**Wheeled humanoid robot for indoor service work**

**Who and why**
- An integrator will fit the robots to one customer's building, where staff fetch, carry and hand over goods all day.
- Product: a head and bowing torso with two seven-axis arms and five-finger hands, on a lifting column and a wheeled base.

**Work**
- 2 kg in each hand at full stretch.
- Grasp at 700 to 1,700 mm above the floor, 200 mm beyond the base.
- 60 kg on a load deck with at least 350 x 250 mm clear, no higher than 300 mm.
- 1.2 m/s on clear floor; ramps to 1:12 when travelling upright.
- An eight-hour shift per charge, at 155 W on average.

**Size and mass**
- Base within 500 x 650 mm; 600 mm wide with the arms down.
- Travelling height up to 1,800 mm.
- Mass 45 kg.

**Site**
- Indoors, dry, hard floors, people close by.
- 48 V supply, to suit the site's chargers. Switches, buttons and sockets fit 22 mm panel holes, as the site's spares do.
- No hanging cables.

**Safety**
- Emergency stop to ISO 13850, independent of the computer.
- With power off, the arms and torso must not drop on anyone, and a trapped person can be freed.

**Volume and money**
- 50 a year.
- Price to the integrator about €60,000. One-off tooling under €20,000 in all.

**Maker**
- A small robot builder with general machining, sheet-metal and assembly shops, and regular suppliers for castings, forgings, mouldings, extrusions, printed parts, gears, springs, finishing and electronics.

**Design reasoning**

**Where the column stands**

The deck and the base length settle the layout. The column with its collar takes 194 mm of length. In the middle of the longest base allowed, 650 mm less 20 for the sloping band, it leaves (630 - 194) / 2 = 218 mm in front, and the brief wants 250. So the column goes to the rear. A 550 mm cover then leaves 295 mm of deck ahead of the collar, 418 mm wide and 245 mm above the floor.

The drive wheels go to the rear corners, close to the column and most of the weight. Wheels amidships would need castors at both ends, and an uneven floor could then lift the driven pair. I use two 6-inch hub motors at the rear and two omni wheels 411 mm ahead, which need no room to trail. With 60 kg on the deck, 4 kg in the hands and an estimated 50.5 kg of robot, a 1:12 ramp asks 114.5 x 9.81 x 0.083 = 93 N. The motors give 2 x 5 / 0.076 = 132 N continuously.

Tipping backward is the danger. Two rollers stand 70 mm behind the drive axle, 1 mm off the floor. Each drive wheel hangs on a swing arm that the robot's weight holds against the chassis, so the tail can't sink. Over a dip the arm drops the wheel by up to 12 mm, and a spring keeps about 35 to 55 N on the tyre.

The chassis is 4 mm aluminium sheet. Three folded bulkheads carry the 3 mm deck. Over the battery, 600 N in a line midway across the hatch's 144 mm span gives 21.6 N m, or 52 MPa across the hatch at its lifting hole.

**Lifting and bowing**

A stroke of 400 mm brings the shoulders to 1,715 mm, just above the highest grasp, and takes the head down to 1,625 mm for travel. The moving part weighs about 26 kg with full hands, so 256 N. A belt on a 30 mm pulley would need 3.8 N m to hold that. A 16 x 5 ball screw needs about 0.23 N m from a 0.64 N m motor, whose 1.3 N m brake holds it easily.

The mast is an 80 x 60 x 5 channel. Both rail seats are milled in one set-up, so that the rails run parallel. A full forward reach puts some 110 N m into it, about 15 MPa. The four rail carriages stand 110 mm apart in height and see about 500 N each, against 6.37 kN. Two side plates, a nut bridge and a thin front panel tie them into one carriage.

The waist carries the torso on one driven side and one idler bearing. Its size 25 strain wave reducer is rated at 100 N m with a peak of 220. I estimate 108 N m when the robot is fully bowed with 2 kg in each outstretched hand. The next size costs mass that I don't have, so the controller ends a loaded bow at 100 N m. The lowest grasp should stay below that: its hands are 602 mm ahead of the waist instead of 967, which takes off 4 x 9.81 x 0.365 = 14 N m and leaves about 94. That rests on the same estimate, and brakes and clutches in the wrists will add to it, so it must be measured.

**Seven axes without a cable outside**

With the arm level and 2 kg in the palm, 592 mm out, the shoulder needs 11.6 N m for the load and about 9 for the arm: 21 N m. A 10:1 planetary stage would want 2.1 N m from a motor that gives 0.5 N m in this diameter. Strain wave sets at 100:1 do it, rated at 24 N m. The elbow needs about 9 N m and has 10. Motor and reducer share one bore in a turned 6061 housing, and a crossed roller bearing carries the next link.

The shafts are hollow. Four strands, each 1.5 mm across, run through a 6 mm tube from driver to driver: two power cores, a data pair, and a pair for stop and release. Cables round the joints would be simpler to replace, but they would hang in loops. Turned too far, the upper arm would wring the strands, so a 5 mm pin under its cup meets the end of a slot in the elbow bracket's foot, 101° outward or 161° inward. At the reducer's peak the pin gets 36 / 0.025 = 1,440 N. On a 3.1 mm lever that bends it at about 360 MPa, so the plain pin must become a hardened one, and its hole in the cup be checked. The controller keeps within 100° and 135°.

Forearm twist, wrist bend and neck use a bought 40 mm servo of 3.5 N m; the loaded hand asks about 2.3. A second such servo across the wrist would make it bulky, so a worm servo in the cuff tilts the wrist through a pinion and a toothed sector, 2.5 to 1. The worm holds without power.

Finger cords from the forearm would cross both wrist axes and change length with each wrist move. I put six self-locking micro servos in each hand instead. Only the cords that bend and straighten the tips remain, inside the fingers and thumbs.

**Forty-four nylon pieces and no mould**

There are 44 different painted nylon pieces. At even €3,000 a mould that is €132,000, against a tooling budget of €20,000. They are sintered from PA12 powder, which also gives bosses, wells and cable ways without tools. Thermoforming would need a form for each and still leave the bosses to be added. The large chest front is made in sections, bonded and painted.

The plain column sleeves, base cover and skirt are laser-cut 5052 sheet with rolled corners. All sheet parts are deburred after cutting, before they are bent. Most arm links are milled from 6061, since 50 robots a year don't pay for casting patterns and their machining fixtures. Motors, reducers, bearings, rails, battery and most electronics are bought.

**Stopping, and letting go**

The stop button's two contacts go straight to a relay in the base. It tells every driver to halt, past the computer, and after 1 s it opens two contactors in series. Spring brakes then hold wheels, lift, waist, shoulders, upper-arm twist and elbows. A 24 V backup pack feeds two release buttons beside the stop, so a trapped person can be freed with the robot dead, except from the wrists' tilt.

**Building and opening it**

Each joint is built and tested on the bench. The chassis gets its running gear and the two electrical units that lie under the carriage, then the mast, carriage and waist, then the other electrics and the base's covers. The torso follows, and the arms are built outward, with the wires threaded before each flange is closed. The shells of torso and head come last. The battery lifts out through a hatch under the mat. Eight deck screws free the base cover, which slides up the column with no lead attached.

**Check against the brief**

- Base: met on the move, 438 x 571 mm over the rear switches, and 650 mm long once the tail rollers go back. Missed while the robot stands, as its legs must then reach beyond that. Has the buyer room for that? Width with arms down: met on the move, about 500 mm; standing, the legs may take it past 600 mm. Travelling height: met, 1,625 mm.
- Mass: missed. My estimate is 50.5 kg against 45. Can the buyer accept that, and what the changes add?
- Hands, 2 kg each: not yet shown at the arm joints, as the wrists' brakes and clutches will add to the shoulder's 21 of 24 N m and the elbow's 9 of 10. Both must be worked out again, and either joint enlarged if it passes its rating; the grip is to be tested. Missed as a continuous load at the waist in the full bow, 108 against 100 N m; the lowest grasp, at about 94, is to be measured. Will a shallower loaded bow do for the buyer, or must the waist joint grow?
- Grasp heights and reach: the palms must come 602 mm ahead of the waist. At 1,700 mm a 5° bow gives 38 + 592 = 630 mm; at 700 mm the full bow leaves 459 of the arm's 592 mm to span. So met where the front legs can pass under the shelf or table, which is to be checked in the building. Fingertips stop about 400 mm above the floor, so flat things on the deck are out of reach.
- Deck: size and height met. The hatch's 52 MPa, at most doubled at the hole's edge, is under the 160 MPa or so at which 5052-H32 yields; the 60 kg load is to be tested.
- Speed: met with an empty deck, at up to 1.5 m/s, but only over floor that the lidar has seen. Elsewhere the robot keeps to 0.8 m/s, so that it stops within the drop sensors' view. Missed with 60 kg in mid-deck: the centre of mass then lies too far forward, and the controller allows only 0.2 m/s.
- Ramps: to be tested with an empty deck, as at a ramp's foot the tail rollers touch and the tyres have only their springs. Missed with 60 kg in mid-deck: the centre of mass then lies about 230 mm ahead of the drive axle, and the controller allows ramps only up to 175 mm. As 411 - 230 = 181 mm remain to the omni wheels, wider speed and slope limits for a loaded deck, and stronger wheel springs, must be worked out.
- Shift: 1,404 Wh / 155 W = 9 h. Brakes on six more servos, held off at about 1.3 W each, make it 163 W, 8 W over the brief's average, and 8.6 h, too near the shift to call it met. The controller must close the brakes of resting joints to save power, and a full shift and its average power are to be tested.
- 48 V supply and 22 mm panel holes: met. No hanging cables: met, though short lengths show at waist and wrist.
- Stop to ISO 13850: to be tested. At 0.8 m/s² a halt from 1.5 m/s takes 1.9 s, but the wheel brakes close after 1 s, so the relay's delay and the braking must first be matched. Release with power off: provided, except for the wrists' self-locking tilt, and to be tested. A clutch at each tilt pinion must hold the load but slip under a push, and the wrist's angle must be read beyond it. No drop: missed in part, as forearm twist, wrist bend and neck have no brakes and sink slowly. These servos need spring brakes that the release buttons open; whether the longer servos fit wrist and neck is to be checked.
- Price and tooling: not costed, which must be done before release. Sintered covers, sheet sleeves and milled links serve both.

Weak spots remain. A push of 495 N x 0.195 m / 1.36 m = 71 N at the shoulders tips the robot backward, and 56 N does with the column up. The rollers must go back by the 79 mm left in the brief, and legs must fold out around the base whenever it stands, even with the power cut, their reach set by tipping tests. On the move, with the legs in, 495 N x 0.175 m / 1.36 m = 64 N still tips it sideways, and 51 N with the column up, so the tests must also settle how near people it may drive. The changes still to be worked out are not in the model that follows; those against tipping, sinking, trapping and exceeded limits hold up its release. Limits on speed, slope and pose are the controller's alone, and shoulder pitch, forearm twist and neck yaw have no hard stops. A separate monitor on the stop relay must enforce those limits and the distance from people, and these joints need stop pins, whose places among covers and cables must be worked out. The arms barely swing inward past the chest. The points of the outer forearm covers and a spot on the face shell are under 0.8 mm thick, and must be thickened.

design.py (build123d, millimetres) builds the pieces and their assembly, and ends with product, the parts list, where each made piece names the folder of its shop programs. Its other words: bodies: what moves as one, the first standing still; rolls: how it runs on the floor; cables: drawn only; order: each copy with the way it comes from, and how far; show: about six seconds of the product at work; along: threaded on before the wire is fixed; carries: the load of its use; yearly: how many are made in a year; spec: the ratings, loads, sizes and flows of such a product; tolerances: datums, sizes and fits that matter, by piece. Part 1 of 6:

FILE: design.py
"""Wheeled humanoid: base, lifting column, bowing torso, head and two seven-axis arms with five-finger hands."""
import functools
import math
from bisect import bisect
from collections import defaultdict
from contextlib import contextmanager
from itertools import accumulate
from types import SimpleNamespace

from build123d import *


# ---------------------------------------------------------------- sizes
POSE = {"left": SimpleNamespace(back=3, out=5.9, twist=15, elbow=21, forearm=6, wrist=0.7), "right": SimpleNamespace(back=3, out=5.9, twist=19.5, elbow=21, forearm=9.5, wrist=0)}

# Base
BASE_W, BASE_L, BASE_R, BASE_Y = 418, 550, 55, -117
CORNER_X, CORNER_Y = BASE_W / 2 - BASE_R, BASE_L / 2 - BASE_R
DECK_Z, DECK_T, MAT_T, COVER_T = 245, 3, 1.5, 1.5
BAND_Z, BAND, BAND_T = 140, 10, 3  # the glossy chamfer between cover and skirt
LEDGE_DOWN, LEDGE_UP, CORNER_LEDGE = 14, 3.8, 12  # what backs the band's strips: down the skirt, up the chamfer, and along from each corner
SKIRT_Z, SKIRT_T = 25, 1.2
SKIRT_SCREWS = [(y, 87) for y in (-300, -180, -60, 60)]  # y, z
CHASSIS_Z, CHASSIS_T, CHASSIS_LIP, BEND_R = 100, 4, 26, 4
FLOOR_Z = CHASSIS_Z + CHASSIS_T
DECK_UNDER = DECK_Z - MAT_T - DECK_T
BULKHEAD_W, BULKHEAD_T, BULKHEAD_LIP = 260, 2, 17
BULKHEADS = [Pos(0, y, FLOOR_Z) * Rot(0, 0, turn) for y, turn in ((-334, 180), (-168, 0), (112, 180))]
BULKHEAD_SCREWS, BULKHEAD_HOLE_Y = (-115, -40, 40, 115), 11
RIB_T, RIB_LIP, RIB_TOP, RIB_Y = 3, 26, 178, (-145, 92)
RIB_BOLTS, RIB_BOLT_X = (-130, -55, 40, 80), 58
WHEEL_D, WHEEL_W, TRACK, WHEEL_Y = 152, 44, 350, 76  # 6-inch hub motors at the rear corners, under the column's weight
SWING_X, SWING_T, SWING_Y, SWING_Z = 134, 16, -19, 70  # the swing arm's inner face and its pivot
SWING_NOSE, SWING_R, SWING_DROOP, PIVOT_BLOCK_T, PIVOT_PITCH = 40, 6, 7, 32, (18, 26)  # 7 degrees let a wheel drop by 12
PIVOT_SCREW = (10, 16.3, 8, 13)  # shoulder and thread
SPRING_Y, SPRING_Z, SPRING_D, SPRING_WIRE, SPRING_FREE, SPRING_COILS = 121, 40, 18, 1.4, 85, 10  # the robot's weight holds each arm up against the chassis; over a dip the spring keeps 35 to 55 N on the tyre
CASTORS = [(s * 168, -335) for s in (-1, 1)]  # omni wheels, which don't trail, as far forward as the skirt hides them
CASTOR_D, CASTOR_W, CASTOR_ROLLER, CASTOR_PLATE, CASTOR_PLATE_T, CASTOR_PITCH = 80, 32, 15, (66, 56), 2.5, (52, 40)
TAIL_X, TAIL_T, TAIL_Y, TAIL_SCREWS = 66, 14, 146, (124, 154)  # the legs of two anti-tip rollers at the rear edge
TAIL_D, TAIL_W, TAIL_GAP = 40, 16, 1  # the rollers run just clear of the floor
BATTERY, BATTERY_Y, BATTERY_EARS = (250, 126, 116), -251, [(x, y) for x in (-134, 134) for y in (-32, 32)]
HATCH, HATCH_TAB = (148, 66), (100, 78)  # half sizes of the battery's hatch under the mat, and of its tabs on the bulkheads
GROMMET_X, GROMMET_Y, GROMMET_HOLE = 76, 62, 12  # the hub motors' leads pass the chassis
SCANNER_W, SCAN_Z, SCAN_H = 36, 143.7, 8  # a flat scanner looks out through each strip of the band, which is clear for the whole height of its optics
SCANNERS = [Pos(x, y, FLOOR_Z) * Rot(0, 0, turn) for x, y, turn in ((0, -372, 0), (185, BASE_Y, 90), (0, 134, 180), (-185, BASE_Y, 270))]
DROP_SENSOR, DROP_DOWN, DROP_OUT = (20, 16, 12), 15, 15  # four sensors look down and outward through the end strips, at the floor 520 beyond the skirt and 55 outside the tyres
DROP_T, DROP_HALF, DROP_FOOT, DROP_SEAT, DROP_TOP = 2, 19, 26, 48.5, 54.5  # their brackets
DROP_BRACKETS = [Pos(0, BASE_Y, FLOOR_Z) * Rot(0, 0, end) * Pos(s * 101, -241) * Rot(0, 0, s * DROP_OUT) for end in (0, 180) for s in (-1, 1)]
UNITS = {name: (size, [Pos(x, y, FLOOR_Z) * Rot(0, 0, turn) for x, y, turn in spots]) for name, size, *spots in (  # length, width and height, and places of the bought electrics in the base
    ("Wheel driver", (100, 60, 32), (-177, -232, 270)),
    ("Lift driver", (84, 58, 26), (0, -96, 90)),
    ("Contactor", (48, 42, 52), (-142, -110, 90), (-96, -110, 90)),
    ("Inrush limiter", (50, 34, 24), (-160, -56, 0)),
    ("Stop relay", (66, 34, 48), (178, -255, 90)),
    ("Stop terminals", (40, 24, 22), (180, -179, 90)),
    ("Backup pack", (56, 40, 32), (184, -47, 90)),
    ("Converter", (70, 52, 22), (-114, 47, 90)),
    ("Sensor hub", (70, 52, 22), (114, 47, 270)),
    ("Logic fuse", (30, 24, 22), (0, 78, 0)),
    ("Charge guard", (40, 24, 22), (0, 50, 0)))}
UNIT_EAR, UNDER_CARRIAGE = 5, ("Lift driver", "Charge guard")
BOARD_L, BOARD_W, BOARD_R, BOARD_T, BOARD_STAND = 110, 62, 3, 1.6, 8
BOARD_HOLES = [(x * (BOARD_L / 2 - 4.5), y * (BOARD_W / 2 - 4.5)) for x in (-1, 1) for y in (-1, 1)]
BOARD_INLET, BOARD_LOGIC, BOARD_COLUMNS = (-44, 0), [(-42, -14), (-42, -22)], (-27, -7, 13, 33)
BOARD_OUTLETS, BOARD_BUS = [(x, -22) for x in BOARD_COLUMNS], [(x, 25) for x in BOARD_COLUMNS]
BASE_BOARD = Pos(120, -94, FLOOR_Z) * Rot(0, 0, 90)
SWITCH_X, RELEASE_X, CHARGE_X, PORT_Z = -70, 0, 70, 186  # on a panel behind a notch in the cover's rear wall
PORT_HALF, PORT_SPAN, PORT_T, PORT_STAND, PORT_POSTS = 96, (151, 216), 2, 40, [(x, z) for x in (-39, 39) for z in (166, 206)]
PORT_Y = BULKHEADS[-1].position.Y + BULKHEAD_T / 2 + PORT_STAND

# Column
OUTER_W, OUTER_D, OUTER_R, OUTER_T, OUTER_TOP, RIM_H = 260, 140, 38, 1.2, 640, 12
INNER_W, INNER_D, INNER_R, INNER_T, INNER_Z = 236, 120, 28, 1, (240, 818)
COLLAR, COLLAR_H, COLLAR_LIP, COLLAR_SCREW_OUT = 27, 28, (4, 2.4), 10.5
COLLAR_SCREW_X, COLLAR_SCREW_ANGLES = (21, 63), (15, 60)
LIFT_DOWN, LIFT_UP = 45, 355
MAST_W, MAST_D, MAST_T, MAST_TOP = 80, 60, 5, 760
MAST_BOLTS = [(y, z) for y in (-19, 0, 17) for z in (116, 156)]
RAIL_Z, RAIL_L, RAIL_PITCH, RAIL_W, RAIL_H = 180, 580, 40, 15, 16  # miniature profile rail 15
RAIL_X, SEAT_RUN_OUT = MAST_W / 2 - 1, 8  # the rails' seats and the edges that they lie against are milled in one set-up
RAIL_HOLES = range(RAIL_Z + 10, RAIL_Z + RAIL_L, RAIL_PITCH)
BLOCK_Z, BLOCK_PITCH = (260, 370), 25
SCREW_Y, SCREW_Z, SCREW_L, SCREW_LEAD, SCREW_FLOAT = -7, 235, 470, 5, 1.5  # ball screw 16 x 5
CIRCLIP_T, CIRCLIP_GROOVE, CIRCLIP_SLOT = 1.2, 29.4, 1.3  # DIN 472 for a 28 bore: it holds the screw's fixed pair down
CIRCLIP_B, CIRCLIP_LUG, CIRCLIP_GAP, CIRCLIP_HOLE = 2.9, 4.8, 5.4, 2
NUT_Z, NUT_PCD, BRIDGE_T, BRIDGE_SCREWS = 300, 38, 16, (-44, -16)
MOTOR_Z, MOTOR_W, MOTOR_L, MOTOR_PCD, MOTOR_PILOT, MOTOR_FLANGE = 162, 60, 112, 70, 50, 7  # 60 mm servo flange
MAST_BLOCKS = {"motor": (MOTOR_Z, MOTOR_Z + 12), "fixed": (216, 240), "top": (SCREW_Z + SCREW_L, SCREW_Z + SCREW_L + 24)}
MAST_BLOCK_X, MAST_BLOCK_ROWS, MAST_DOWEL, BUFFER_D, BUFFER_AT = 12, (-6.5, 6.5), (24, -5), 16, (25.5, 14)
LIMIT_X, LIMIT_Z, LIMIT_D = 22, (256, 670), 8  # the lift's limit switches see the nut bridge 3 before it meets a buffer
PLATE_X, PLATE_T, PLATE_Y, PLATE_Z = RAIL_X + RAIL_H, 8, (-50, 22), 232  # the carriage's side plates
SHEAR_T, SHEAR_Z, SHEAR_SCREWS = 1.5, (335, 800), (350, 495, 640, 785)
SLEEVE_SCREWS = (705, 795)
TRUNK_X, TRUNK_LEADS, TRUNK_TURN_Z = -10, (4, 4, 5, 4.5, 4.5, 5), 580  # six leads side by side rise on the mast's back
TRUNK_D, CLIP_W, CLIP_T, CLIP_PITCH, MAST_CLIP_Z, CARRIAGE_CLIP_Z = max(TRUNK_LEADS), 28, 1.5, 36, (330, 480), 740
CHAIN_X, CHAIN_W, CHAIN_H, CHAIN_END, CHAIN_PITCH = 86, 37, 12.5, 30, 16  # the energy chain that takes them to the carriage
CHAIN_FIXED_Z, CHAIN_MOVING_Z, CHAIN_LOOP_Z, CHAIN_BRACKET_T, CHAIN_BRACKET_SCREWS = 520, 390, 322, 2, (14, 30)
HIP_W, HIP_SHOULDER, HIP_T, HIP_BLEND, HIP_SCREW_Z = 133, 863, 2.2, 3, 903  # the column's head

# Torso
WAIST_Z, CHEEK_X, CHEEK_T, CHEEK_R = 927, 67.5, 6, 42
FRAME_Y, PANEL_T, PANEL_Z, SHELF_Z, TOP_PLATE_Z, SHELF_T = 36, 3, 1010, 1312, 1396, 8
PANEL_SCREWS = (1020, 1110, 1200, 1290)
IDLER_PCD = 34
TORSO_TOP, CREASE_Z, HEM_Z, ARCH_Z, SHELL_T = 1410, 1175, 1013, (962, 988), 2.6
TORSO = [  # z, half width, front, flank angle, prow radius, corner radius, back, back radius
    (HEM_Z, 89.5, 66, 10, 200, 14, 60, 25), (1032, 90.5, 69, 11, 190, 15, 62, 26), (1052, 93, 73, 13, 178, 17, 65, 28),
    (1075, 98.5, 77.5, 15, 165, 19, 69, 31), (1100, 106.5, 83, 17, 152, 22, 73, 34), (1126, 118, 88, 19, 140, 25, 77, 38),
    (1151, 129, 93.5, 21, 130, 28, 81, 42), (CREASE_Z, 135, 98, 22, 120, 30, 85, 45)]
SCOOP_Z, SCOOP_SLOPE, ARMHOLE_R = 1357, 1.1, 43
BREAST_HALF, BACK_JOINT_Z, LAP, LAP_T = 108, 1316, 7, 2  # the chest is printed in sections, which are bonded, filled and painted
BADGE_Z, BADGE_D, BADGE_LENS, BADGE_Y = 1300, 70, 58, (-101, -91)
GRILLE_Z, GRILLE_HALF, GRILLE_T, GRILLE_PITCH, GRILLE_HOLE = (1178, 1227), (76, 40), 1, 5.5, 3.6
CHEST_FRONT_BOSSES = [(x, z) for x in (-88, 88) for z in (1200, 1295)]
CHEST_BACK_BOSSES = [(x, z) for x in (-88, 88) for z in (1220, 1275)]
BELLY_FRONT_BOSSES = [(-88, 1160), (88, 1160), (-48, 1035), (48, 1035)]
BELLY_BACK_BOSSES = [(-86, 1142), (86, 1142), (-30, 1025), (30, 1025)]
CHEST_SEAM_SCREWS, BELLY_SEAM_SCREWS, HIP_SHELL_SCREW_Z = [(127, 1304), (124, 1210)], [(114, 1142)], 961  # down the flanks, and under the hip's arch
CHEEK_LINE_Z, HIP_LINE_X = 936, 80  # the seams across the cheeks, and up from the ends of the arch
COMPUTER, COMPUTER_Z, COMPUTER_PITCH = (110, 110, 62), 1242, 92
SPEAKER, SPEAKER_Z = (90, 40, 30), 1202
STOP_Z, RELEASE_BUTTONS, TORSO_TERMINALS_Z = 1352, (-55, 55), 1300  # on the back: the emergency stop between two release buttons, and their terminals under them
TORSO_BOARD_Z, TORSO_CONVERTER_Z = 1130, 1068
LIDAR = (40, 40, 46)  # the 3D lidar looks out through the badge's dark lens

# Neck and head
NECK_Y, NECK_R, NECK_TOP, NOD_Z, NOD_DOWN, NOD_UP = 8, 41.5, 1480, 1478, 20, 30  # further down, the chin would meet the chest
HEAD = [  # z, half width, front, back, where it is widest
    (1438, 27, -70, -32, -51), (1447, 40, -77, 8, -34), (1460, 48.5, -82, 42, -22), (1486, 63, -88, 64, -15), (1512, 73, -91.5, 80, -12),
    (1538, 79.5, -93, 91, -12), (1556, 81.3, -93.3, 96, -12), (1575, 81.6, -93.6, 98, -12), (1594, 80.6, -92.6, 97, -12), (1617, 74.5, -86, 91, -10),
    (1630, 70, -80, 85, -8), (1643, 63, -71, 76, -5), (1656, 50, -56, 60, -3), (1665, 33, -37, 40, -1), (1669, 17, -19, 21, 0), (1670, 7, -8, 9, 0)]
HEAD_T, VISOR_Y, VISOR_R, VISOR_T, VISOR_Z, NOSE = 2.5, -12, 81.5, 2, (1552, 1593), (14, 11.5)
FACE_Y, FACE_Z, FACE_T, CARRIER_T, CARRIER_SCREWS = -37, (1526, 1620), 5, 6, (1534, 1566, 1598)  # the wall that carries camera and face
FACE_BOSSES, SKULL_BOSSES = [(x, z) for x in (-48, 48) for z in (1535, 1612)], [(x, z) for x in (-62, 62) for z in (1530, 1612)]
CAMERA, CAMERA_X, CAMERA_Z, CAMERA_PITCH = (90, 25, 25), -7.5, 1574, 45
MIC, MIC_Y, MIC_Z, MIC_PORTS, MIC_PORT_D, MIC_SCREWS = (72, 16, 5), -3, 1659, (-30, -10, 10, 30), 2, (-20, 20)  # each microphone hears through a port of its own in the crown
GASKET_T, GASKET_FREE = 1, 1.5  # the foam that seals each to its port, as squeezed and as cut

# Arms
SHOULDER_X, SHOULDER_Z, UPPER_ARM, FOREARM, ELBOW_AHEAD, WRIST_OUT = 176, 1360, 266, 226, 24, 3
PITCH_X, ROLL_Y, TWIST_Z, ELBOW_X = 121, -26, -127, 27  # the front faces of the four joint housings
DRUM_R, CAP_R, CAP_Y, FOOT_HALF, FOOT_T = 37.5, 35, -54, 25, 7
STRAP_T, STRAP_HALF, STRAP_END, STRAP_SCREW_X = 9, 16, -81, 10
STRAP_BOLTS, STRAP_SCREWS = (-52, -69), (-61, -77)
STRAP_PINS, STRAP_PIN, STRAP_PIN_HOLE = (-51, -72), (5, 12), 4.98  # two dowels carry the roll torque from the strap into the cup
TWIST_STOP_OUT, TWIST_SLOT, TWIST_SLOT_DEEP = 5.2, [(16, 19.2, 3), (6.5, 24.1, 3)], 4.7  # a third, under the cup, ends the arm's twist in two slots of the elbow bracket's foot
CUP_TOP, CUP_COLLAR = -45, -75
ARM_R, ARM_T, ARM_GAP, BICEPS_END = 40, 2.2, (-134, -141), -235
SLEEVE = [(ARM_GAP[0], 40, 2), (-122, 41, 2.05), (-104, 43.8, 2.4), (-84, 46.6, 3.2), (-64, 47, 3.8), (CUP_TOP, 47, 4)]  # z, front, fullness
BICEPS_SCREWS, ELBOW_LEG, ELBOW_FOOT_T, ELBOW_HALF = (-181, -215), (19, 31), 9, 21
LUG_T, LUG_R, HUB_R, HUB_OUT, SERVO_SEAT = 7, 27, 22, 50.5, -43
ELBOW_R, ELBOW_CHEEK_R, ELBOW_CHEEK_OUT = 29.3, 30, 48  # the drum, and the round cheek over the forearm's lug
CAP_MAGNET = (5, 4)
FOOT_Y, LUG_SCREWS = (-20, 5), [(-11, -32.5), (-1.5, -32.5)]
FORE_R, FORE_BOSS, FORE_SEAM, FORE_OUT, CUFF_R, CUFF_END = 42, 44.2, -89, 44.3, (39.5, 34), -204
FORE_CHEEK = [  # z, and the circles (x, y, r) by which the cover swells round the elbow's lug, in front and behind
    (FORE_SEAM, (11, -5.2, 30), (12.1, 1, 30)), (-68, (18.5, -10, 23), (20, 2, 23)), (-45, (33.3, -19, 11), (33.3, 3, 11)), (-20, (37, -41, 7.3), (37, 2, 7.3)), (8, (37, -49, 7.3), (37, 0, 7.3))]
WRIST_LEG, WRIST_RIB, WRIST_EYE, WRIST_EDGE, CUFF_SCREWS = (-28, -21.5), -14, 22, 4, (-122, -176)
CUFF_GAP, CUFF_SEAM_ANGLE, WRIST_CAP_D, WRIST_CAP_T, WRIST_CAP_PCD, DOME_H = 4, 57, 41, 1.5, 36, 5
CRADLE_R, CRADLE_Y, CRADLE_FLANK, CRADLE_FLANK_Z = 22.2, (-17, 13), -22.5, (-16, 12.5)
GEAR_MODULE, SECTOR_TEETH, PINION_TEETH, BACKLASH, SECTOR_HALF, SECTOR_T = 1, 60, 24, 0.08, 45, 4  # a pinion in the cuff tilts the cradle by a toothed sector
SECTOR_SCREWS, DEVIATION = [(17, -7), (17, 7)], 35
TILT_SERVO, TILT_NOSE, TILT_SEAT, TILT_SCREWS = (20, 24, 66), 10, -15, [(u, v) for u in (21, 47) for v in (-8, 8)]  # thick, wide, long
SERVO_D, SERVO_L, SERVO_OUT, SERVO_PCD, SERVO_BACK_PCD, SERVO_SIDE, SERVO_PILOT = 40, 44, 32, 27, 30, (19, 28), 3
YOKE_D, YOKE_T, YOKE_BORE, YOKE_NECK, YOKE_FLARE, YOKE_Y, PALM_TOP = 35, 5, 4.5, (-11, 8.5), -21, 25.5, -44
FORK_R, FORK_T, FORK_WAIST, FORK_BUSH, FORK_SCREWS = 20, 4, -34, (15, 17), (-5, 5)  # the yoke's rear leg
YOKE_TAB, YOKE_TAB_Y = (12.5, -54), -5  # the tab that slopes from the foot over the back of the hand: its tip, and where it ends

# Hands: x toward the back of the hand
PALM = [  # z, half width, palm side, back
    (PALM_TOP, 22.5, -13.5, 8.5), (-55, 29.3, -14.5, 10.3), (-68, 35.5, -15.5, 11.5), (-84, 39.3, -16, 12), (-100, 40.3, -16, 12.5), (-120, 40.3, -16, 12.8)]
PALM_FULL, BACK_FULL, PALM_SPLIT = 4, 2.5, 4.6
PALM_POINT = [(-17, -95), (-9.3, -111.5), (-1.5, -117.5), (7, -109.5)]  # x, z: the palm's edge runs to a point over the outer knuckles
BACK_END, BACK_BEVEL = (-110, -117), 5  # the back's lower edge at the sides and in the middle
PALM_PAD, PALM_PAD_AT, FINGER_PAD, THUMB_PAD = (28, 24), (-14.8, -84), (7, 14), (7, 7)  # rubber
PALM_SCREWS, BACK_SCREWS, BACK_SCREW_X = [(x, y) for x in (-8.5, 0) for y in (-9, 14)], [(s * y, z) for y, z in ((17.5, -81), (18.5, -99)) for s in (-1, 1)], -9.5
CONTROLLER, CONTROLLER_Z, CONTROLLER_PEGS = (28, 28, 1.2, 4.5), -84, [(0, -11.8), (0, 11.8)]  # wide, long, board, high
FINGERS = ("index", "middle", "ring", "little")
KNUCKLE_X, KNUCKLES = -2, [(-29.25, -122, -4.5), (-9.75, -122, -1.5), (9.75, -119, 1.5), (29.25, -114, 4.5)]  # y, z, splay
FINGER_CURLS, FINGER_RANGE, KNUCKLE_ROOM, THUMB_RANGE, SWIVEL_RANGE = (4, 5, 6, 7), 90, 9.5, 60, 84
MICRO, MICRO_NECK, MICRO_TAIL, MICRO_R, MICRO_SCREW_Z = (13, 12), (7, 11), 45, 2.5, 22  # the hand's six servos: thick and wide; their necks' width and length
MICRO_DRIVE = (0.4, 0.6, 90)  # rated, peak, speed: 20 N on the middle of a proximal phalanx, 3 N at a fingertip
HORN, HORN_Y = (3, -7, 3.5), (5, 7)  # a bar on each end of a servo's shaft: wide, from, to
CORD_D, CORD_R, CORD_Y, TONGUE, TIP_PIN = 0.6, (4.5, 5), (4.15, 2), 2.7, (3, 10)  # two crossed cords curl each tip: their radii and lanes at the knuckle and at the tip's pin
TIP_RATIO, EYE_R, JOINT_SLANT, PAD_T = CORD_R[0] / CORD_R[1], 5.5, 20, 1.5
FINGER = SimpleNamespace(
    root="Proximal phalanx", tip="Distal phalanx", knuckle=7, long=31, screw=(-4, -15), cap=-39, pads=[("Finger pad", FINGER_PAD, (-4.1, -39), 8)],  # pads: name, size, place, lean
    root_rows=[(8, -9, 7, 17), (-10, -9, 7, 17), (-38, -8.5, 7, 15.4)],  # z, palm side, back, width
    tip_rows=[(-2, -7.6, 6.8, 15.4), (-12, -7.5, 6, 15), (-26, -6.5, 4.7, 13.6), (-39, -5.1, 3.4, 11.6), (-47, -3.8, 2.2, 9), (-52.5, -1.6, 0.8, 3.6)])
THUMB = SimpleNamespace(
    root="Thumb neck", tip="Thumb tip", knuckle=6.5, long=24, screw=(-4.4, -13), cap=None, pads=[("Finger pad", FINGER_PAD, (-4.9, -17.5), 5), ("Thumb end pad", THUMB_PAD, (-0.6, -29), 68)],
    root_rows=[(8, -6.5, 6.5, 16.6), (-8.5, -6.5, 6.5, 16.6), (-13, -6.5, 6.8, 12.6), (-31, -6.3, 6.8, 12.4)],
    tip_rows=[(-2, -6.6, 7.4, 15), (-10, -6.5, 7.2, 15), (-20, -5.7, 6.3, 13.8), (-27, -5, 5.2, 12.2), (-32.5, -4.4, 3.8, 10.6)])
THUMB_AXIS, THUMB_TURN, SWIVEL_Z, THUMB_TOP, THUMB_PLANE = (-14.5, -28), 16, -57, -47.5, 6.5  # the thumb swivels about an upright axis, and bends in a plane beside it
THUMB_KNUCKLE, THUMB_LEAN, THUMB_HOOD = (41.5, -104.5), 42, -7  # out from that axis, and z
THUMB_BASE = [  # z, and the circles (out, across, r) round which its broad base is drawn
    (THUMB_TOP, (0, 0, 7), (9, -1, 2.5), (9, 10, 2.5), (0.5, 10, 2.5)), (-66, (0, 0, 7), (15, 2.5, 3.5), (15, 10.5, 3.5), (-0.5, 10, 4))]
THUMB_STEP = [(35, -7.9, 7.7, -7.4, 7.4), (31, -8, 9.2, -10.2, 8.4), (THUMB_HOOD, -7.9, 8.3, -8.8, 8.3)]  # up from its knuckle; pad side, back, and both flanks
PINCH = SimpleNamespace(index_finger=30.5, thumb_swivel=77, thumb=26)  # where the two pads meet

# Screws: pitch, clearance hole, key; heads as (diameter, height)
PITCH = {2: 0.4, 2.5: 0.45, 3: 0.5, 4: 0.7, 5: 0.8, 6: 1, 8: 1.25}
CLEAR = {2: 2.4, 2.5: 2.9, 3: 3.4, 4: 4.5, 5: 5.5, 6: 6.6}
CLINCH = {3: (4.2, 6.3, 1.5), 4: (5.4, 7.9, 2), 5: (6.4, 8.7, 2)}  # self-clinching nuts: hole, body, height
KEY = {2: 1.5, 2.5: 2, 3: 2.5, 4: 3, 5: 4, 6: 5}
HEADS = {"Cap": {2: (3.8, 2), 2.5: (4.5, 2.5), 3: (5.5, 3), 4: (7, 4), 5: (8.5, 5), 6: (10, 6)},
         "Button": {3: (5.7, 1.65), 4: (7.6, 2.2), 5: (9.5, 2.75), 6: (10.5, 3.3)},
         "Countersunk": {2: (4.48, 1.24), 3: (6.72, 1.86), 4: (8.96, 2.48)},
         "Tapping": {2.2: (4, 1.8), 2.9: (5.5, 2.4)}}
STANDARD = {"Cap": "ISO4762 M", "Button": "ISO7380 M", "Countersunk": "ISO10642 M", "Tapping": "TAPPING "}

WAVE_WASHER = (20.5, 17, 0.8)  # as fitted behind each rotor's floating bearing
SPIRAL_T, SPIRAL_B, SPIRAL_GAP = 0.46, 1.65, 3  # a single-turn spiral ring for a 21 bore, behind each rotor's fixed bearing
SPIRAL_GROOVE, SPIRAL_SLOT, SPIRAL_PLAY = 21.66, 0.6, 0.1
ROTOR_SPACER = (14.4, 12.05, 1.3)  # between the wave generator and that bearing's inner ring


def joint_sizes(**given):
    """A joint module lies along z: the housing's front face is z = 0, the output is below it, the cap above."""
    j = SimpleNamespace(**given)
    j.race = (j.roller[0] + j.roller[1]) / 2
    j.z_back = j.roller[2] - 2  # the crossed roller bearing stands 2 proud, as the link's pilot
    j.z_cup = j.z_back + 1.5
    j.z_seat = j.z_cup + j.cup
    j.z_plate = j.z_seat + j.spline_w
    j.z_ring = j.z_plate + 6  # the back of the rotor's fixed bearing
    j.z_groove = j.z_ring + SPIRAL_T + SPIRAL_PLAY - SPIRAL_SLOT
    j.z_hub = j.z_ring + 1.4
    j.z_heads = j.z_plate + 2 + HEADS[j.spline_screw][j.m][1]
    j.z_stack = j.z_heads + 1.5 + j.ends
    j.z_shield = j.z_stack + j.stack + j.ends + 1
    j.z_end = j.z_shield + 4
    j.z_rear = j.z_end - 5 - WAVE_WASHER[2]
    j.z_board = j.z_end + j.brake_h + 2.5
    j.z_cap = j.z_board + 8.8
    j.boss_h = round(0.084 * j.pd, 1)
    j.cap_r = j.bore / 2 - 2.5
    return j


# Joint modules: a strain wave cup set and a frameless motor of one diameter in one bore
ARM = joint_sizes(name="Arm joint", od=56, slim=56, roller=(25, 41, 8), ring=7, nose=8, m=3, ring_pcd=50, ring_n=6, flange=37, out_pcd=30, out_n=6, pilot=16, dowel=(3, 10), dowel_hole=3.02,
                  size=14, ratio=100, bore=50, spline_w=6, spline_pcd=44, spline_n=6, spline_screw="Button", pd=35.56, cup=17.5, boss=23, boss_bore=11, boss_pcd=17, boss_n=6, boss_m=4, pin=(3, 12), pin_pcd=18.5, pin_n=3, disc_bore=13.5,
                  stack=8, ends=3.5, gap_d=35, rotor_bore=26, torque=0.25, brake="Joint", brake_d=39, brake_h=9.5, brake_pcd=33, brake_nm=0.32, amps=10,
                  rated=10, peak=36, static=3.83, grams=(45, 18, 27, 84.5, 32.5, 29, 21))  # high-torque series
SHOULDER = joint_sizes(name="Shoulder joint", od=70, slim=66, roller=(30, 55, 10), ring=7, nose=8, m=3, ring_pcd=63, ring_n=8, flange=48, out_pcd=41, out_n=8, pilot=16, dowel=(4, 10), dowel_hole=4.02,
                       size=17, ratio=100, bore=60, spline_w=6.5, spline_pcd=54, spline_n=6, spline_screw="Cap", pd=43.18, cup=21.4, boss=27.2, boss_bore=11, boss_pcd=20, boss_n=6, boss_m=4, pin=(3, 12), pin_pcd=22, pin_n=3, disc_bore=11.2,
                       stack=10, ends=4.5, gap_d=43, rotor_bore=33, torque=0.5, brake="Joint", brake_d=39, brake_h=9.5, brake_pcd=33, brake_nm=0.32, amps=10,
                       rated=24, peak=54, static=8.36, grams=(75, 30, 45, 140, 53.6, 70.7, 49.3))
WAIST = joint_sizes(name="Waist joint", od=100, slim=91, roller=(50, 80, 13), ring=PLATE_T, nose=CHEEK_X - PLATE_X, m=4, ring_pcd=90, ring_n=12, flange=70, out_pcd=60, out_n=8, pilot=20, dowel=(6, 14), dowel_hole=6.03,
                    size=25, ratio=160, bore=85, spline_w=10, spline_pcd=75, spline_n=12, spline_screw="Cap", pd=63.5, cup=21.8, boss=40, boss_bore=20, boss_pcd=30, boss_n=8, boss_m=6, pin=(4, 16), pin_pcd=34, pin_n=4, disc_bore=20.2,
                    stack=13, ends=5.5, gap_d=63, rotor_bore=51, torque=1.4, brake="Waist", brake_d=56, brake_h=14, brake_pcd=50, brake_nm=1.3, amps=20,
                    rated=100, peak=220, static=20.9, grams=(210, 84, 126, 336, 120.4, 156.8, 113.2))  # high-torque series, at its 800 rpm (87 at 2000)
MODULES = (ARM, SHOULDER, WAIST)
JOURNAL, HUB_SEAT, SHAFT_BORE, WIRE_TUBE, TUBE_TOP = 12, 11, 9.1, (8, 6), 1.8  # the rotor shafts run in 6801 bearings
ENCODER_D, TUBE_BUSH = 15, (9, 8.1, 5)  # driver and brake lift off over the encoders' rings
CAP_T, CORE_D, SOCKET_TURN = 1.6, 1.5, 330  # the caps' wall; the cores of the bus, and where they leave a driver for the wire tube
GUIDE_THROAT, GUIDE_BEND, GUIDE_COMB = 4.6, 3 * CORE_D, (-3.6, -1.2, 1.2, 3.6)  # the guide that keeps them off the turning tube
GUIDE_R, GUIDE_TOP = GUIDE_THROAT / 2 - CORE_D / 2 + GUIDE_BEND, TUBE_TOP + GUIDE_BEND  # where the cores lie level, from the axis and the driver
BEARINGS = {"6801": (12, 21, 5), "6804": (20, 32, 7), "6000": (10, 26, 8), "7001": (12, 28, 16), "wrist": (20, 31, 5)}

# ---------------------------------------------------------------- features
ADD, CUT, KEEP = Mode.ADD, Mode.SUBTRACT, Mode.INTERSECT
X, Y, Z = Vector(1, 0, 0), Vector(0, 1, 0), Vector(0, 0, 1)
HERE = Location()


def outline(*corners):
    """A sketch through corners (u, v), or (u, v, r) where they are rounded."""
    points, runs = [Vector(c[0], c[1]) for c in corners], []
    for k, p in enumerate(points):
        a, b = (points[k - 1] - p).normalized(), (points[(k + 1) % len(points)] - p).normalized()
        r, half = corners[k][2] if len(corners[k]) > 2 else 0, math.radians(a.get_angle(b)) / 2
        runs.append([p + a * (r / math.tan(half)), p + (a + b).normalized() * (r / math.sin(half) - r), p + b * (r / math.tan(half))] if r else [p])
    return joined(runs)


def belt(*circles):
    """A sketch drawn anticlockwise round circles (u, v, r), as a belt runs: r = 0 is a corner, a negative r a hollow."""
    normals, runs = [], []
    for (u0, v0, r0), (u1, v1, r1) in zip(circles, circles[1:] + circles[:1]):
        normals.append(math.atan2(v1 - v0, u1 - u0) - math.acos((r0 - r1) / math.hypot(u1 - u0, v1 - v0)))
    for k, (u, v, r) in enumerate(circles):
        sweep = math.copysign((normals[k] - normals[k - 1]) * math.copysign(1, r) % math.tau, r)
        runs.append([Vector(u + r * math.cos(a), v + r * math.sin(a)) for a in (normals[k - 1] + sweep * f for f in ((0, 0.5, 1) if r else (0,)))])
    return joined(runs)


def joined(runs):
    edges = []
    for run, after in zip(runs, runs[1:] + runs[:1]):
        if len(run) == 3:
            edges.append(Edge.make_three_point_arc(*run))
        if (after[0] - run[-1]).length > 1e-6:
            edges.append(Edge.make_line(run[-1], after[0]))
    return Face(Wire(edges))


def rect(u0, u1, v0, v1, r=0):
    return outline((u0, v0, r), (u1, v0, r), (u1, v1, r), (u0, v1, r))


def oblong(w, h, r, inset=0, v=0):
    return rect(inset - w / 2, w / 2 - inset, v + inset - h / 2, v + h / 2 - inset, r - inset)


def disc(d, u=0, v=0):
    return Face(Wire.make_circle(d / 2, Plane((u, v, 0))))


def across(axis, at):
    """The sketch plane across an axis: (y, z) across x, (x, z) across y, (x, y) across z."""
    return {"x": Plane.YZ.offset(at), "y": Plane.XZ.offset(-at), "z": Plane.XY.offset(at)}[axis]


def slab(sketch, axis, start, end, mode=ADD):
    """Extrudes a sketch, or a list of sketches, along an axis."""
    faces = [across(axis, start) * f for s in (sketch if isinstance(sketch, list) else [sketch]) for f in s.faces()]
    extrude(faces, amount=end - start, dir={"x": X, "y": Y, "z": Z}[axis], mode=mode)


def block(x0, x1, y0, y1, z0, z1, mode=ADD):
    slab(rect(x0, x1, y0, y1), "z", z0, z1, mode)


def turned(profile, places=(HERE,), mode=ADD):
    """Revolves a profile of (radius, z) corners about the z axis of each place."""
    solid = Solid.revolve(Plane.XZ * outline(*profile), 360, Axis.Z)
    add([at * solid for at in places], mode=mode)


def tube(outer, inner, z0, z1, places=(HERE,), mode=ADD):
    turned([(inner / 2, z0), (outer / 2, z0), (outer / 2, z1), (inner / 2, z1)], places, mode)


def seat(x, y, z, out):
    """The place of a screw or hole: on the face, with its z pointing out of the work."""
    return Location(Plane((x, y, z), z_dir=out))


def circle_of(count, pcd, z, out=Z, start=None, at=HERE):
    start = 180 / count * (count % 4 == 0) if start is None else start
    return [at * seat(pcd / 2 * math.cos(a), pcd / 2 * math.sin(a), z, out) for a in (math.radians(start + 360 * k / count) for k in range(count))]


def deeper(places, by):
    return [at * Pos(0, 0, -by) for at in places]


def holes(places, d, depth):
    tube(d, 0, -depth, 0, places, CUT)


def tapped(places, m, depth):
    """Blind threads, drilled two pitches deeper."""
    core, end = (m - PITCH[m]) / 2, depth + 2 * PITCH[m]
    turned([(0, 0), (m / 2, 0), (m / 2, -depth), (core, -depth), (core, -end), (0, -end - 0.6 * core)], places, CUT)


def reamed(places, d, depth):
    """Blind holes for dowels, drilled a little deeper than the reamer goes."""
    core, end = round(d - 0.2, 1) / 2, depth + 0.5
    turned([(0, 0), (d / 2, 0), (d / 2, -depth), (core, -depth), (core, -end), (0, -end - 0.6 * core)], places, CUT)


def countersunk(places, m, depth):
    head = HEADS["Countersunk"][m][0] / 2
    turned([(0, 0), (head, 0), (CLEAR[m] / 2, CLEAR[m] / 2 - head), (CLEAR[m] / 2, -depth), (0, -depth)], places, CUT)


def counterbored(places, m, depth, head, above):
    """A clearance hole under the seat, and room for the head above it."""
    turned([(0, above), (head / 2, above), (head / 2, 0), (CLEAR[m] / 2, 0), (CLEAR[m] / 2, -depth), (0, -depth)], places, CUT)


def mirrored(part):
    with BuildPart() as other:
        add(part)
        mirror(about=Plane.YZ, mode=Mode.REPLACE)
    return other.part


def smooth(rows, count):
    """Rows at even steps, on curves that pass through the given ones and never overshoot them."""
    steps = [math.hypot(b[0] - a[0], max(abs(v - u) for u, v in zip(a[1:4], b[1:4]))) for a, b in zip(rows, rows[1:])]
    rates = [[(v - u) / h for u, v in zip(a, b)] for a, b, h in zip(rows, rows[1:], steps)]
    slopes = [rates[0], *([2 * p * q / (p + q) if p * q > 0 else 0 for p, q in zip(a, b)] for a, b in zip(rates, rates[1:])), rates[-1]]
    out = []
    for i in range(count):
        s, k = i * sum(steps) / (count - 1), 0
        while k < len(steps) - 1 and s > steps[k]:
            s, k = s - steps[k], k + 1
        t, h = s / steps[k], steps[k]
        out.append([(1 + 2 * t) * (1 - t) ** 2 * a + t * (1 - t) ** 2 * h * p + t * t * (3 - 2 * t) * b + t * t * (t - 1) * h * q
                    for a, b, p, q in zip(rows[k], rows[k + 1], slopes[k], slopes[k + 1])])
    return out


def half_oval(z, half, mid, deep, full):
    """A level arch that stands on y = mid. full: 2 makes it half an ellipse, 4 nearly square."""
    turns = [k * math.pi / 400 for k in range(401)]
    fine = [Vector(half * math.copysign(abs(math.cos(t)) ** (2 / full), math.cos(t)), mid + deep * (math.sin(t) ** (2 / full) if 0 < k < 400 else 0), z) for k, t in enumerate(turns)]
    run = [0, *accumulate((b - a).length for a, b in zip(fine, fine[1:]))]
    spots = [(bisect(run, s := run[-1] * k / 12) - 1, s) for k in range(1, 12)]
    points = [fine[0], *(fine[i] + (fine[i + 1] - fine[i]) * ((s - run[i]) / (run[i + 1] - run[i])) for i, s in spots), fine[-1]]
    return Edge.make_spline(points, [Y * math.copysign(run[-1] / 12, way * deep) for way in (1, -1)], parameters=list(range(13)), scale=False)


def oval(z, half, front, back, mid, full=2):
    return Wire([half_oval(z, half, mid, front - mid, full), half_oval(z, half, mid, back - mid, 2)])


def polar(r, degrees):
    return Vector(r * math.cos(math.radians(degrees)), r * math.sin(math.radians(degrees)))


def spur_gear(teeth):
    """Involute teeth of 20 degrees, one of them on +x."""
    pitch = GEAR_MODULE * teeth / 2
    root, base, tip = pitch - 1.25 * GEAR_MODULE, pitch * math.cos(math.radians(20)), pitch + GEAR_MODULE
    unwound = lambda r: math.tan(math.acos(min(1, base / r))) - math.acos(min(1, base / r))
    half = lambda r: math.degrees((math.pi * GEAR_MODULE - BACKLASH) / (4 * pitch) + unwound(pitch) - unwound(r))
    runs = []
    for turn in (360 * k / teeth for k in range(teeth)):
        rise, fall = ([polar(r, turn + s * half(r)) for r in (root, max(root, base), pitch, tip)] for s in (-1, 1))
        runs += [rise[:1], rise[1:], fall[:0:-1], fall[:1]]
    return joined(runs)


# ---------------------------------------------------------------- standard parts
def make_screw(kind, d, length):
    head, high = HEADS[kind][d]
    shank = [(0, -length), (0.39 * d, -length), (d / 2, 0.11 * d - length)]
    with BuildPart() as screw:
        if kind == "Cap":
            turned([*shank, (d / 2, 0), (head / 2, 0), (head / 2, 0.9 * high), (head / 2 - 0.1 * high, high), (0, high)])
            slab(hexagon(KEY[d]), "z", 0.45 * high, high, CUT)
        elif kind == "Button":
            turned([*shank, (d / 2, 0), (head / 2, 0), (head / 2, 0.15 * high), (0.38 * head, 0.7 * high), (0.23 * head, high), (0, high)])
            slab(hexagon(KEY[d] * 0.8), "z", 0.35 * high, high, CUT)
        elif kind == "Countersunk":
            turned([*shank, (d / 2, -high), (head / 2, 0), (0, 0)])
            slab(hexagon(KEY[d] * 0.8), "z", -0.7 * high, 0, CUT)
        else:
            turned([(0, -length), (0.1 * d, -length), (d / 2, 0.8 * d - length), (d / 2, 0), (head / 2, 0), (head / 2, 0.58 * high), (0.33 * head, high), (0, high)])
            slab(rect(-0.25 * head, 0.25 * head, -0.3, 0.3) + rect(-0.3, 0.3, -0.25 * head, 0.25 * head), "z", high / 2, high, CUT)
    return screw.part


def hexagon(flats):
    return outline(*[(flats / 3 ** 0.5 * math.cos(k * math.pi / 3), flats / 3 ** 0.5 * math.sin(k * math.pi / 3)) for k in range(6)])


def make_nut(d, flats, high, collar=0):
    with BuildPart() as nut:
        slab(hexagon(flats) - disc(d), "z", 0, high)
        if collar:
            tube(0.87 * flats, d, high, collar)
    return nut.part


def make_clinch_nut(m):
    hole, body, high = CLINCH[m]
    with BuildPart() as nut:
        tube(body, m, 0, high)
        tube(hole, m, -0.9, 0)
    return nut.part


def make_grommet():
    r, t = GROMMET_HOLE / 2, CHASSIS_T
    with BuildPart() as grommet:
        turned([(2.4, -2), (r + 0.3, -2), (r + 1, 0), (r, 0), (r, t), (r + 2, t), (r + 2, t + 2.5, 1), (2.4, t + 2.5)])
    return grommet.part


def clip_screws(at=HERE):
    return [at * Pos(k * CLIP_PITCH / 2, 0, CLIP_T) for k in (-1, 1)]


def make_cable_clip():
    """A saddle with its feet on z = 0; the leads run along y. Its walls keep nuts from turning."""
    w = CLIP_W / 2
    with BuildPart() as clip:
        slab(rect(-CLIP_PITCH / 2 - 4, CLIP_PITCH / 2 + 4, 0, CLIP_T) + rect(-w - 1.2, w + 1.2, 0, TRUNK_D + CLIP_T) - rect(-w, w, 0, TRUNK_D), "y", -5, 5)
        holes(clip_screws(), CLEAR[3], CLIP_T)
    return clip.part


def make_dowel(d, length):
    with BuildPart() as pin:
        turned([(0, 0), (0.4 * d, 0), (d / 2, 0.1 * d), (d / 2, length - 0.1 * d), (0.4 * d, length), (0, length)])
    return pin.part


def make_ring(outer, inner, z0, z1):
    """Washers, bushes, inserts, pins and the like."""
    with BuildPart() as ring:
        tube(outer, inner, z0, z1)
    return ring.part


def make_circlip():
    """As it sits in its groove, with its gap toward -y."""
    r, lug = CIRCLIP_GROOVE / 2, CIRCLIP_GAP / 2 + 2 * CIRCLIP_HOLE
    with BuildPart() as circlip:
        slab(disc(2 * r) - disc(2 * r - 1.6 * CIRCLIP_B, 0, -0.2 * CIRCLIP_B), "z", 0, CIRCLIP_T)
        slab(rect(-lug, lug, -r, 0) & (disc(2 * r) - disc(2 * (r - CIRCLIP_LUG))), "z", 0, CIRCLIP_T)
        slab(rect(-CIRCLIP_GAP / 2, CIRCLIP_GAP / 2, -r, 0), "z", 0, CIRCLIP_T, CUT)
        holes([Pos(s * (lug - CIRCLIP_HOLE), CIRCLIP_LUG - r - 1, CIRCLIP_T) for s in (-1, 1)], CIRCLIP_HOLE, CIRCLIP_T)
    return circlip.part


def make_spiral_ring():
    """As it sits in its groove."""
    with BuildPart() as spiral:
        tube(SPIRAL_GROOVE, SPIRAL_GROOVE - 2 * SPIRAL_B, 0, SPIRAL_T)
        slab(rect(-SPIRAL_GAP / 2, SPIRAL_GAP / 2, -SPIRAL_GROOVE, 0), "z", 0, SPIRAL_T, CUT)
    return spiral.part


def make_race(size, outer):
    """One ring of a rolling bearing, standing on z = 0."""
    d, big, wide = size
    split = (d + big) / 2 if size == BEARINGS["wrist"] or d >= 25 else d + 0.35 * (big - d)
    r0, r1 = (split / 2 + 0.1, big / 2) if outer else (d / 2, split / 2 - 0.1)
    with BuildPart() as race:
        turned([(r0, 0), (r1 - 0.3, 0), (r1, 0.3), (r1, wide - 0.3), (r1 - 0.3, wide), (r0, wide)])
    return race.part


def seat_for(bearing, sliding=False):
    """The bore that a bearing's outer ring is pressed into, or slides in."""
    return round(BEARINGS[bearing][1] + (0.02 if sliding else -0.02), 2)


def bearing_seat(bearing, at, thick, sunk=0, sliding=False):
    """A lead-in, the seat, and a shoulder for the outer ring."""
    (_, big, wide), r = BEARINGS[bearing], seat_for(bearing, sliding) / 2
    turned([(0, 0), (r + 0.4, 0), (r, -0.4), (r, -wide - sunk), (big / 2 - 1.25, -wide - sunk), (big / 2 - 1.25, -thick), (0, -thick)], [at], CUT)


def make_standoff(length):
    """Hexagon standoff M3: a thread 6 long below z = 0, tapped at the top."""
    with BuildPart() as standoff:
        slab(hexagon(5.5), "z", 0, length)
        tube(3, 0, -6, 0)
        holes([Pos(0, 0, length)], 3, min(length - 1, 10))
    return standoff.part


def make_shoulder_screw(d, length, m, thread):
    with BuildPart() as screw:
        turned([(0, -length - thread), (m / 2, -length - thread), (m / 2, -length), (d / 2, -length), (d / 2, 0), (0.8 * d, 0), (0.8 * d, 0.7 * d), (0, 0.7 * d)])
        slab(hexagon(d / 2), "z", 0.3 * d, 0.7 * d, CUT)
    return screw.part


# ---------------------------------------------------------------- joint modules
def ring_screws(j, at=HERE):
    return circle_of(j.ring_n, j.ring_pcd, -j.ring, -Z, at=at)


def output_screws(j, thick, at=HERE):
    return circle_of(j.out_n, j.out_pcd, -j.nose - thick, -Z, at=at)


def output_dowel(j, thick, at=HERE):
    """Between two screws: it fixes the joint's zero, and takes the torque that friction doesn't."""
    return circle_of(1, j.out_pcd, -j.nose - thick, -Z, 90, at)


def spline_screws(j):
    return circle_of(j.spline_n, j.spline_pcd, j.z_plate + 2)


def cup_screws(j):
    return circle_of(j.boss_n, j.boss_pcd, j.z_cup + j.boss_h)


def cup_pins(j):
    """Between the screws; cup, clamp disc and flange are reamed together for them. They carry the peak torque without the screws' friction."""
    return circle_of(j.pin_n, j.pin_pcd, j.z_cup + j.boss_h, start=45 if j.pin_n == 4 else 90)


def pin_hole(j):
    return j.pin[0] - 0.02


def brake_screws(j, z):
    return circle_of(3, j.brake_pcd, z, start=270)


def cap_screws(j):
    return circle_of(2, 2 * j.cap_r, j.z_end + 4)


def ring_seat(j, at):
    """In the link that carries a module: the pilot and clamp of its output bearing, and its screws."""
    r = j.roller[1] / 2 + 0.015
    turned([(0, 0), (r + 0.4, 0), (r, -0.4), (r, -2), (j.flange / 2 + 0.5, -2), (j.flange / 2 + 0.5, -j.ring), (0, -j.ring)], [at], CUT)
    countersunk(ring_screws(j, at), j.m, j.ring)


def output_seat(j, at, thick):
    """In the link that a module drives: the bore for its spigot, its dowel and its screws."""
    tube(j.pilot, 0, -j.nose - thick, -j.nose, [at], CUT)
    holes(output_screws(j, thick, at), CLEAR[j.m], thick)
    holes(output_dowel(j, thick, at), j.dowel_hole, thick)


def make_joint_housing(j):
    front, stator, cup = j.roller[1] / 2, j.bore / 2 + 0.02, round(j.pd / 2 + 1.3)
    outside = [(j.od / 2, j.z_back + 3), (j.slim / 2, j.z_back + 3 + (j.od - j.slim) / 2)] if j.od > j.slim else []
    with BuildPart() as housing:
        turned([(front + 0.4, 0), (j.od / 2 - 0.4, 0), (j.od / 2, 0.4), *outside, (j.slim / 2, j.z_end), (j.bore / 2 + 1.4, j.z_end), (j.bore / 2 + 1, j.z_end - 0.4),
                (j.bore / 2 + 1, j.z_shield), (stator + 0.3, j.z_shield), (stator, j.z_shield - 0.3), (stator, j.z_seat), (cup, j.z_seat), (cup, j.z_back), (front, j.z_back), (front, 0.4)])
        tapped(deeper(ring_screws(j), j.ring), j.m, 2.25 * j.m)
        tapped(deeper(spline_screws(j), j.spline_w + 2), j.m, 2.5 * j.m)
    return housing.part

def make_output_flange(j):
    hub, spigot, pilot, bore, face = j.roller[0] / 2, j.boss_bore / 2 - 0.01, j.pilot / 2 - 0.015, WIRE_TUBE[0] / 2 + 0.015, -j.nose
    top = j.z_cup + j.boss_h - 0.2
    with BuildPart() as flange:
        turned([(bore + 1.2, face - 2.5), (pilot - 0.4, face - 2.5), (pilot, face - 2.1), (pilot, face), (j.flange / 2 - 0.4, face), (j.flange / 2, face + 0.4), (j.flange / 2, -2.5),
                (j.race / 2 - 0.6, -2.5), (j.race / 2 - 0.6, -2), (hub, -2), (hub, j.z_back - 0.4), (hub - 0.4, j.z_back), (spigot, j.z_back), (spigot, top - 0.4), (spigot - 0.4, top),
                (bore + 0.3, top), (bore, top - 0.3), (bore, face - 1.3)])
        holes(output_screws(j, 0), j.m, j.nose - 2)
        holes(output_dowel(j, 0), j.dowel[0] - 0.02, j.nose - 2)
        tapped(deeper(cup_screws(j), j.boss_h + 1.5), j.boss_m, 3 * j.m)
        reamed(deeper(cup_pins(j), j.boss_h + 1.5), pin_hole(j), math.ceil(j.pin[1] - j.boss_h - 1))
    return flange.part


def make_clamp_disc(j):
    """Clamps the output bearing's inner ring, under the flexspline's screws and dowels."""
    with BuildPart() as plate:
        tube(math.floor(j.race - 1.5), j.disc_bore, j.z_back, j.z_cup)
        holes(deeper(cup_screws(j), j.boss_h), CLEAR[j.boss_m], 1.5)
        holes(deeper(cup_pins(j), j.boss_h), pin_hole(j), 1.5)
    return plate.part


def make_flexspline(j):
    r, t = 0.4965 * j.pd, 0.012 * j.pd
    with BuildPart() as cup:
        turned([(j.boss_bore / 2, j.z_cup), (j.boss / 2, j.z_cup), (j.boss / 2, j.z_cup + t), (r, j.z_cup + t, 3 * t), (r, j.z_plate - 0.3), (r - 1.5 * t, j.z_plate - 0.3),
                (r - 1.5 * t, j.z_cup + 2.2 * t, 1.7 * t), (j.boss / 2, j.z_cup + 2.2 * t), (j.boss / 2, j.z_cup + j.boss_h), (j.boss_bore / 2, j.z_cup + j.boss_h)])
        holes(cup_screws(j), CLEAR[j.boss_m], j.boss_h)
        holes(cup_pins(j), pin_hole(j), j.boss_h)
    return cup.part


def make_circular_spline(j):
    with BuildPart() as ring:
        tube(j.bore, 1.002 * j.pd, j.z_seat, j.z_plate)
        holes(deeper(spline_screws(j), 2), j.m + 0.5, j.spline_w)
    return ring.part


def make_wave_generator(j):
    """The hollow-shaft type, with its hub turned into the cup."""
    top = j.z_plate - 0.3
    with BuildPart() as plug:
        tube(0.95 * j.pd, HUB_SEAT, j.z_seat, top)
        tube(HUB_SEAT + 6, HUB_SEAT, j.z_seat - 4, j.z_seat)
        tube(0.88 * j.pd, 0.76 * j.pd, top - 2, top, mode=CUT)
    return plug.part


def make_bearing_plate(j):
    """Its bearing takes the wave generator's thrust both ways: into the cup on the lip, and out of it on a spiral ring."""
    z, r = j.z_plate, seat_for("6801") / 2
    with BuildPart() as plate:
        turned([(r - 1.2, z), (j.bore / 2 - 0.3, z), (j.bore / 2, z + 0.3), (j.bore / 2, z + 2), (r + 2.5, z + 2), (r + 2.5, j.z_hub), (r + 0.3, j.z_hub), (r, j.z_hub - 0.3), (r, z + 1), (r - 1.2, z + 1)])
        tube(SPIRAL_GROOVE, 0, j.z_groove, j.z_groove + SPIRAL_SLOT, mode=CUT)
        holes(spline_screws(j), CLEAR[j.m], 2)
    return plate.part


def make_rotor_spacer():
    """The wave generator is pressed on until this clamps the fixed bearing's inner ring against the shaft's shoulder."""
    return make_ring(*ROTOR_SPACER[:2], 0, ROTOR_SPACER[2])


def make_rotor_shaft(j):
    collar = max(j.z_stack - 1.5, j.z_hub + 0.4)
    hub, tail, r, drum, start, end = HUB_SEAT / 2 + 0.02, HUB_SEAT / 2 - 0.02, JOURNAL / 2, j.rotor_bore / 2 - 0.02, j.z_seat - 4, j.z_board - 0.5
    with BuildPart() as shaft:
        turned([(SHAFT_BORE / 2, start), (hub - 0.3, start), (hub, start + 0.5), (hub, j.z_plate), (r - 0.2, j.z_plate), (r, j.z_plate + 0.3), (r, j.z_ring), (r + 1.2, j.z_ring),
                (r + 1.2, collar), (drum + 1, collar), (drum + 1, j.z_stack), (drum, j.z_stack), (drum, j.z_stack + j.stack - 0.5), (drum - 0.5, j.z_stack + j.stack),
                (r + 1.2, j.z_stack + j.stack), (r + 1.2, j.z_rear), (r, j.z_rear), (r, j.z_end), (r - 0.2, j.z_end + 0.3), (tail, j.z_end + 0.3), (tail, end - 0.5), (tail - 0.3, end), (SHAFT_BORE / 2, end)])
    return shaft.part


def make_stator(j):
    with BuildPart() as stator:
        tube(j.bore, j.gap_d, j.z_stack, j.z_stack + j.stack)
        r0, r1 = j.gap_d / 2 + 1.3, j.bore / 2 - 1.8
        turned([(r, z, 1.5) for r, z in ((r0, j.z_stack - j.ends), (r1, j.z_stack - j.ends), (r1, j.z_shield - 1), (r0, j.z_shield - 1))])  # windings
    return stator.part


def make_stator_spacer(j):
    """The stator's stop while its bond cures. It stands on the bearing plate between the screws, and its floor keeps the windings off their heads."""
    r, foot, floor = j.bore / 2 - 0.15, j.z_plate + 2, j.z_heads + 0.3
    with BuildPart() as spacer:
        turned([(r - 1.3, foot), (r, foot), (r, j.z_stack), (r - 1.3, j.z_stack), (r - 1.3, floor + 0.9), (j.gap_d / 2, floor + 0.9), (j.gap_d / 2, floor), (r - 1.3, floor)])
        slab([Rot(0, 0, math.degrees(math.atan2(at.position.Y, at.position.X))) * rect(0, r + 1, -j.m - 0.5, j.m + 0.5) for at in spline_screws(j)], "z", foot, floor, CUT)
    return spacer.part


def make_rotor(j):
    return make_ring(j.gap_d - 1.2, j.rotor_bore, j.z_stack, j.z_stack + j.stack)


def make_end_shield(j):
    """Its bearing slides in the seat, clear of the lip; a wave washer under the brake preloads both of the rotor's bearings."""
    z, r, rim, lip = j.z_end, BEARINGS["6801"][1] / 2 + 0.01, j.bore / 2 + 1.025, j.z_rear - 0.3
    with BuildPart() as shield:
        turned([(r - 1.2, lip - 1), (r + 2.5, lip - 1), (r + 2.5, j.z_shield), (rim - 0.4, j.z_shield), (rim, j.z_shield + 0.4), (rim, z), (r + 0.3, z), (r, z - 0.3), (r, lip), (r - 1.2, lip)])
        holes(brake_screws(j, z) + deeper(cap_screws(j), 4), 2.5, 4)
        holes([Pos(0, j.cap_r - 0.7, z)], j.m + 1.5, 4)  # the motor's leads
    return shield.part


def make_brake(j):
    with BuildPart() as brake:
        tube(j.brake_d, HUB_SEAT + 4.6, 0, j.brake_h)
        tube(j.brake_pcd - 4.4, 0, 1, 3.2, mode=CUT)  # between flange and armature
        holes(brake_screws(j, j.brake_h), 2.9, j.brake_h)
    return brake.part


def make_brake_disc(j):
    """The friction disc floats on the splines of its hub, and lifts off it; drawn as one"""
    with BuildPart() as rotor:
        tube(HUB_SEAT + 4, HUB_SEAT, 0.3, 6)
        tube(j.brake_pcd - 5, HUB_SEAT, 1.1, 3.1)
    return rotor.part
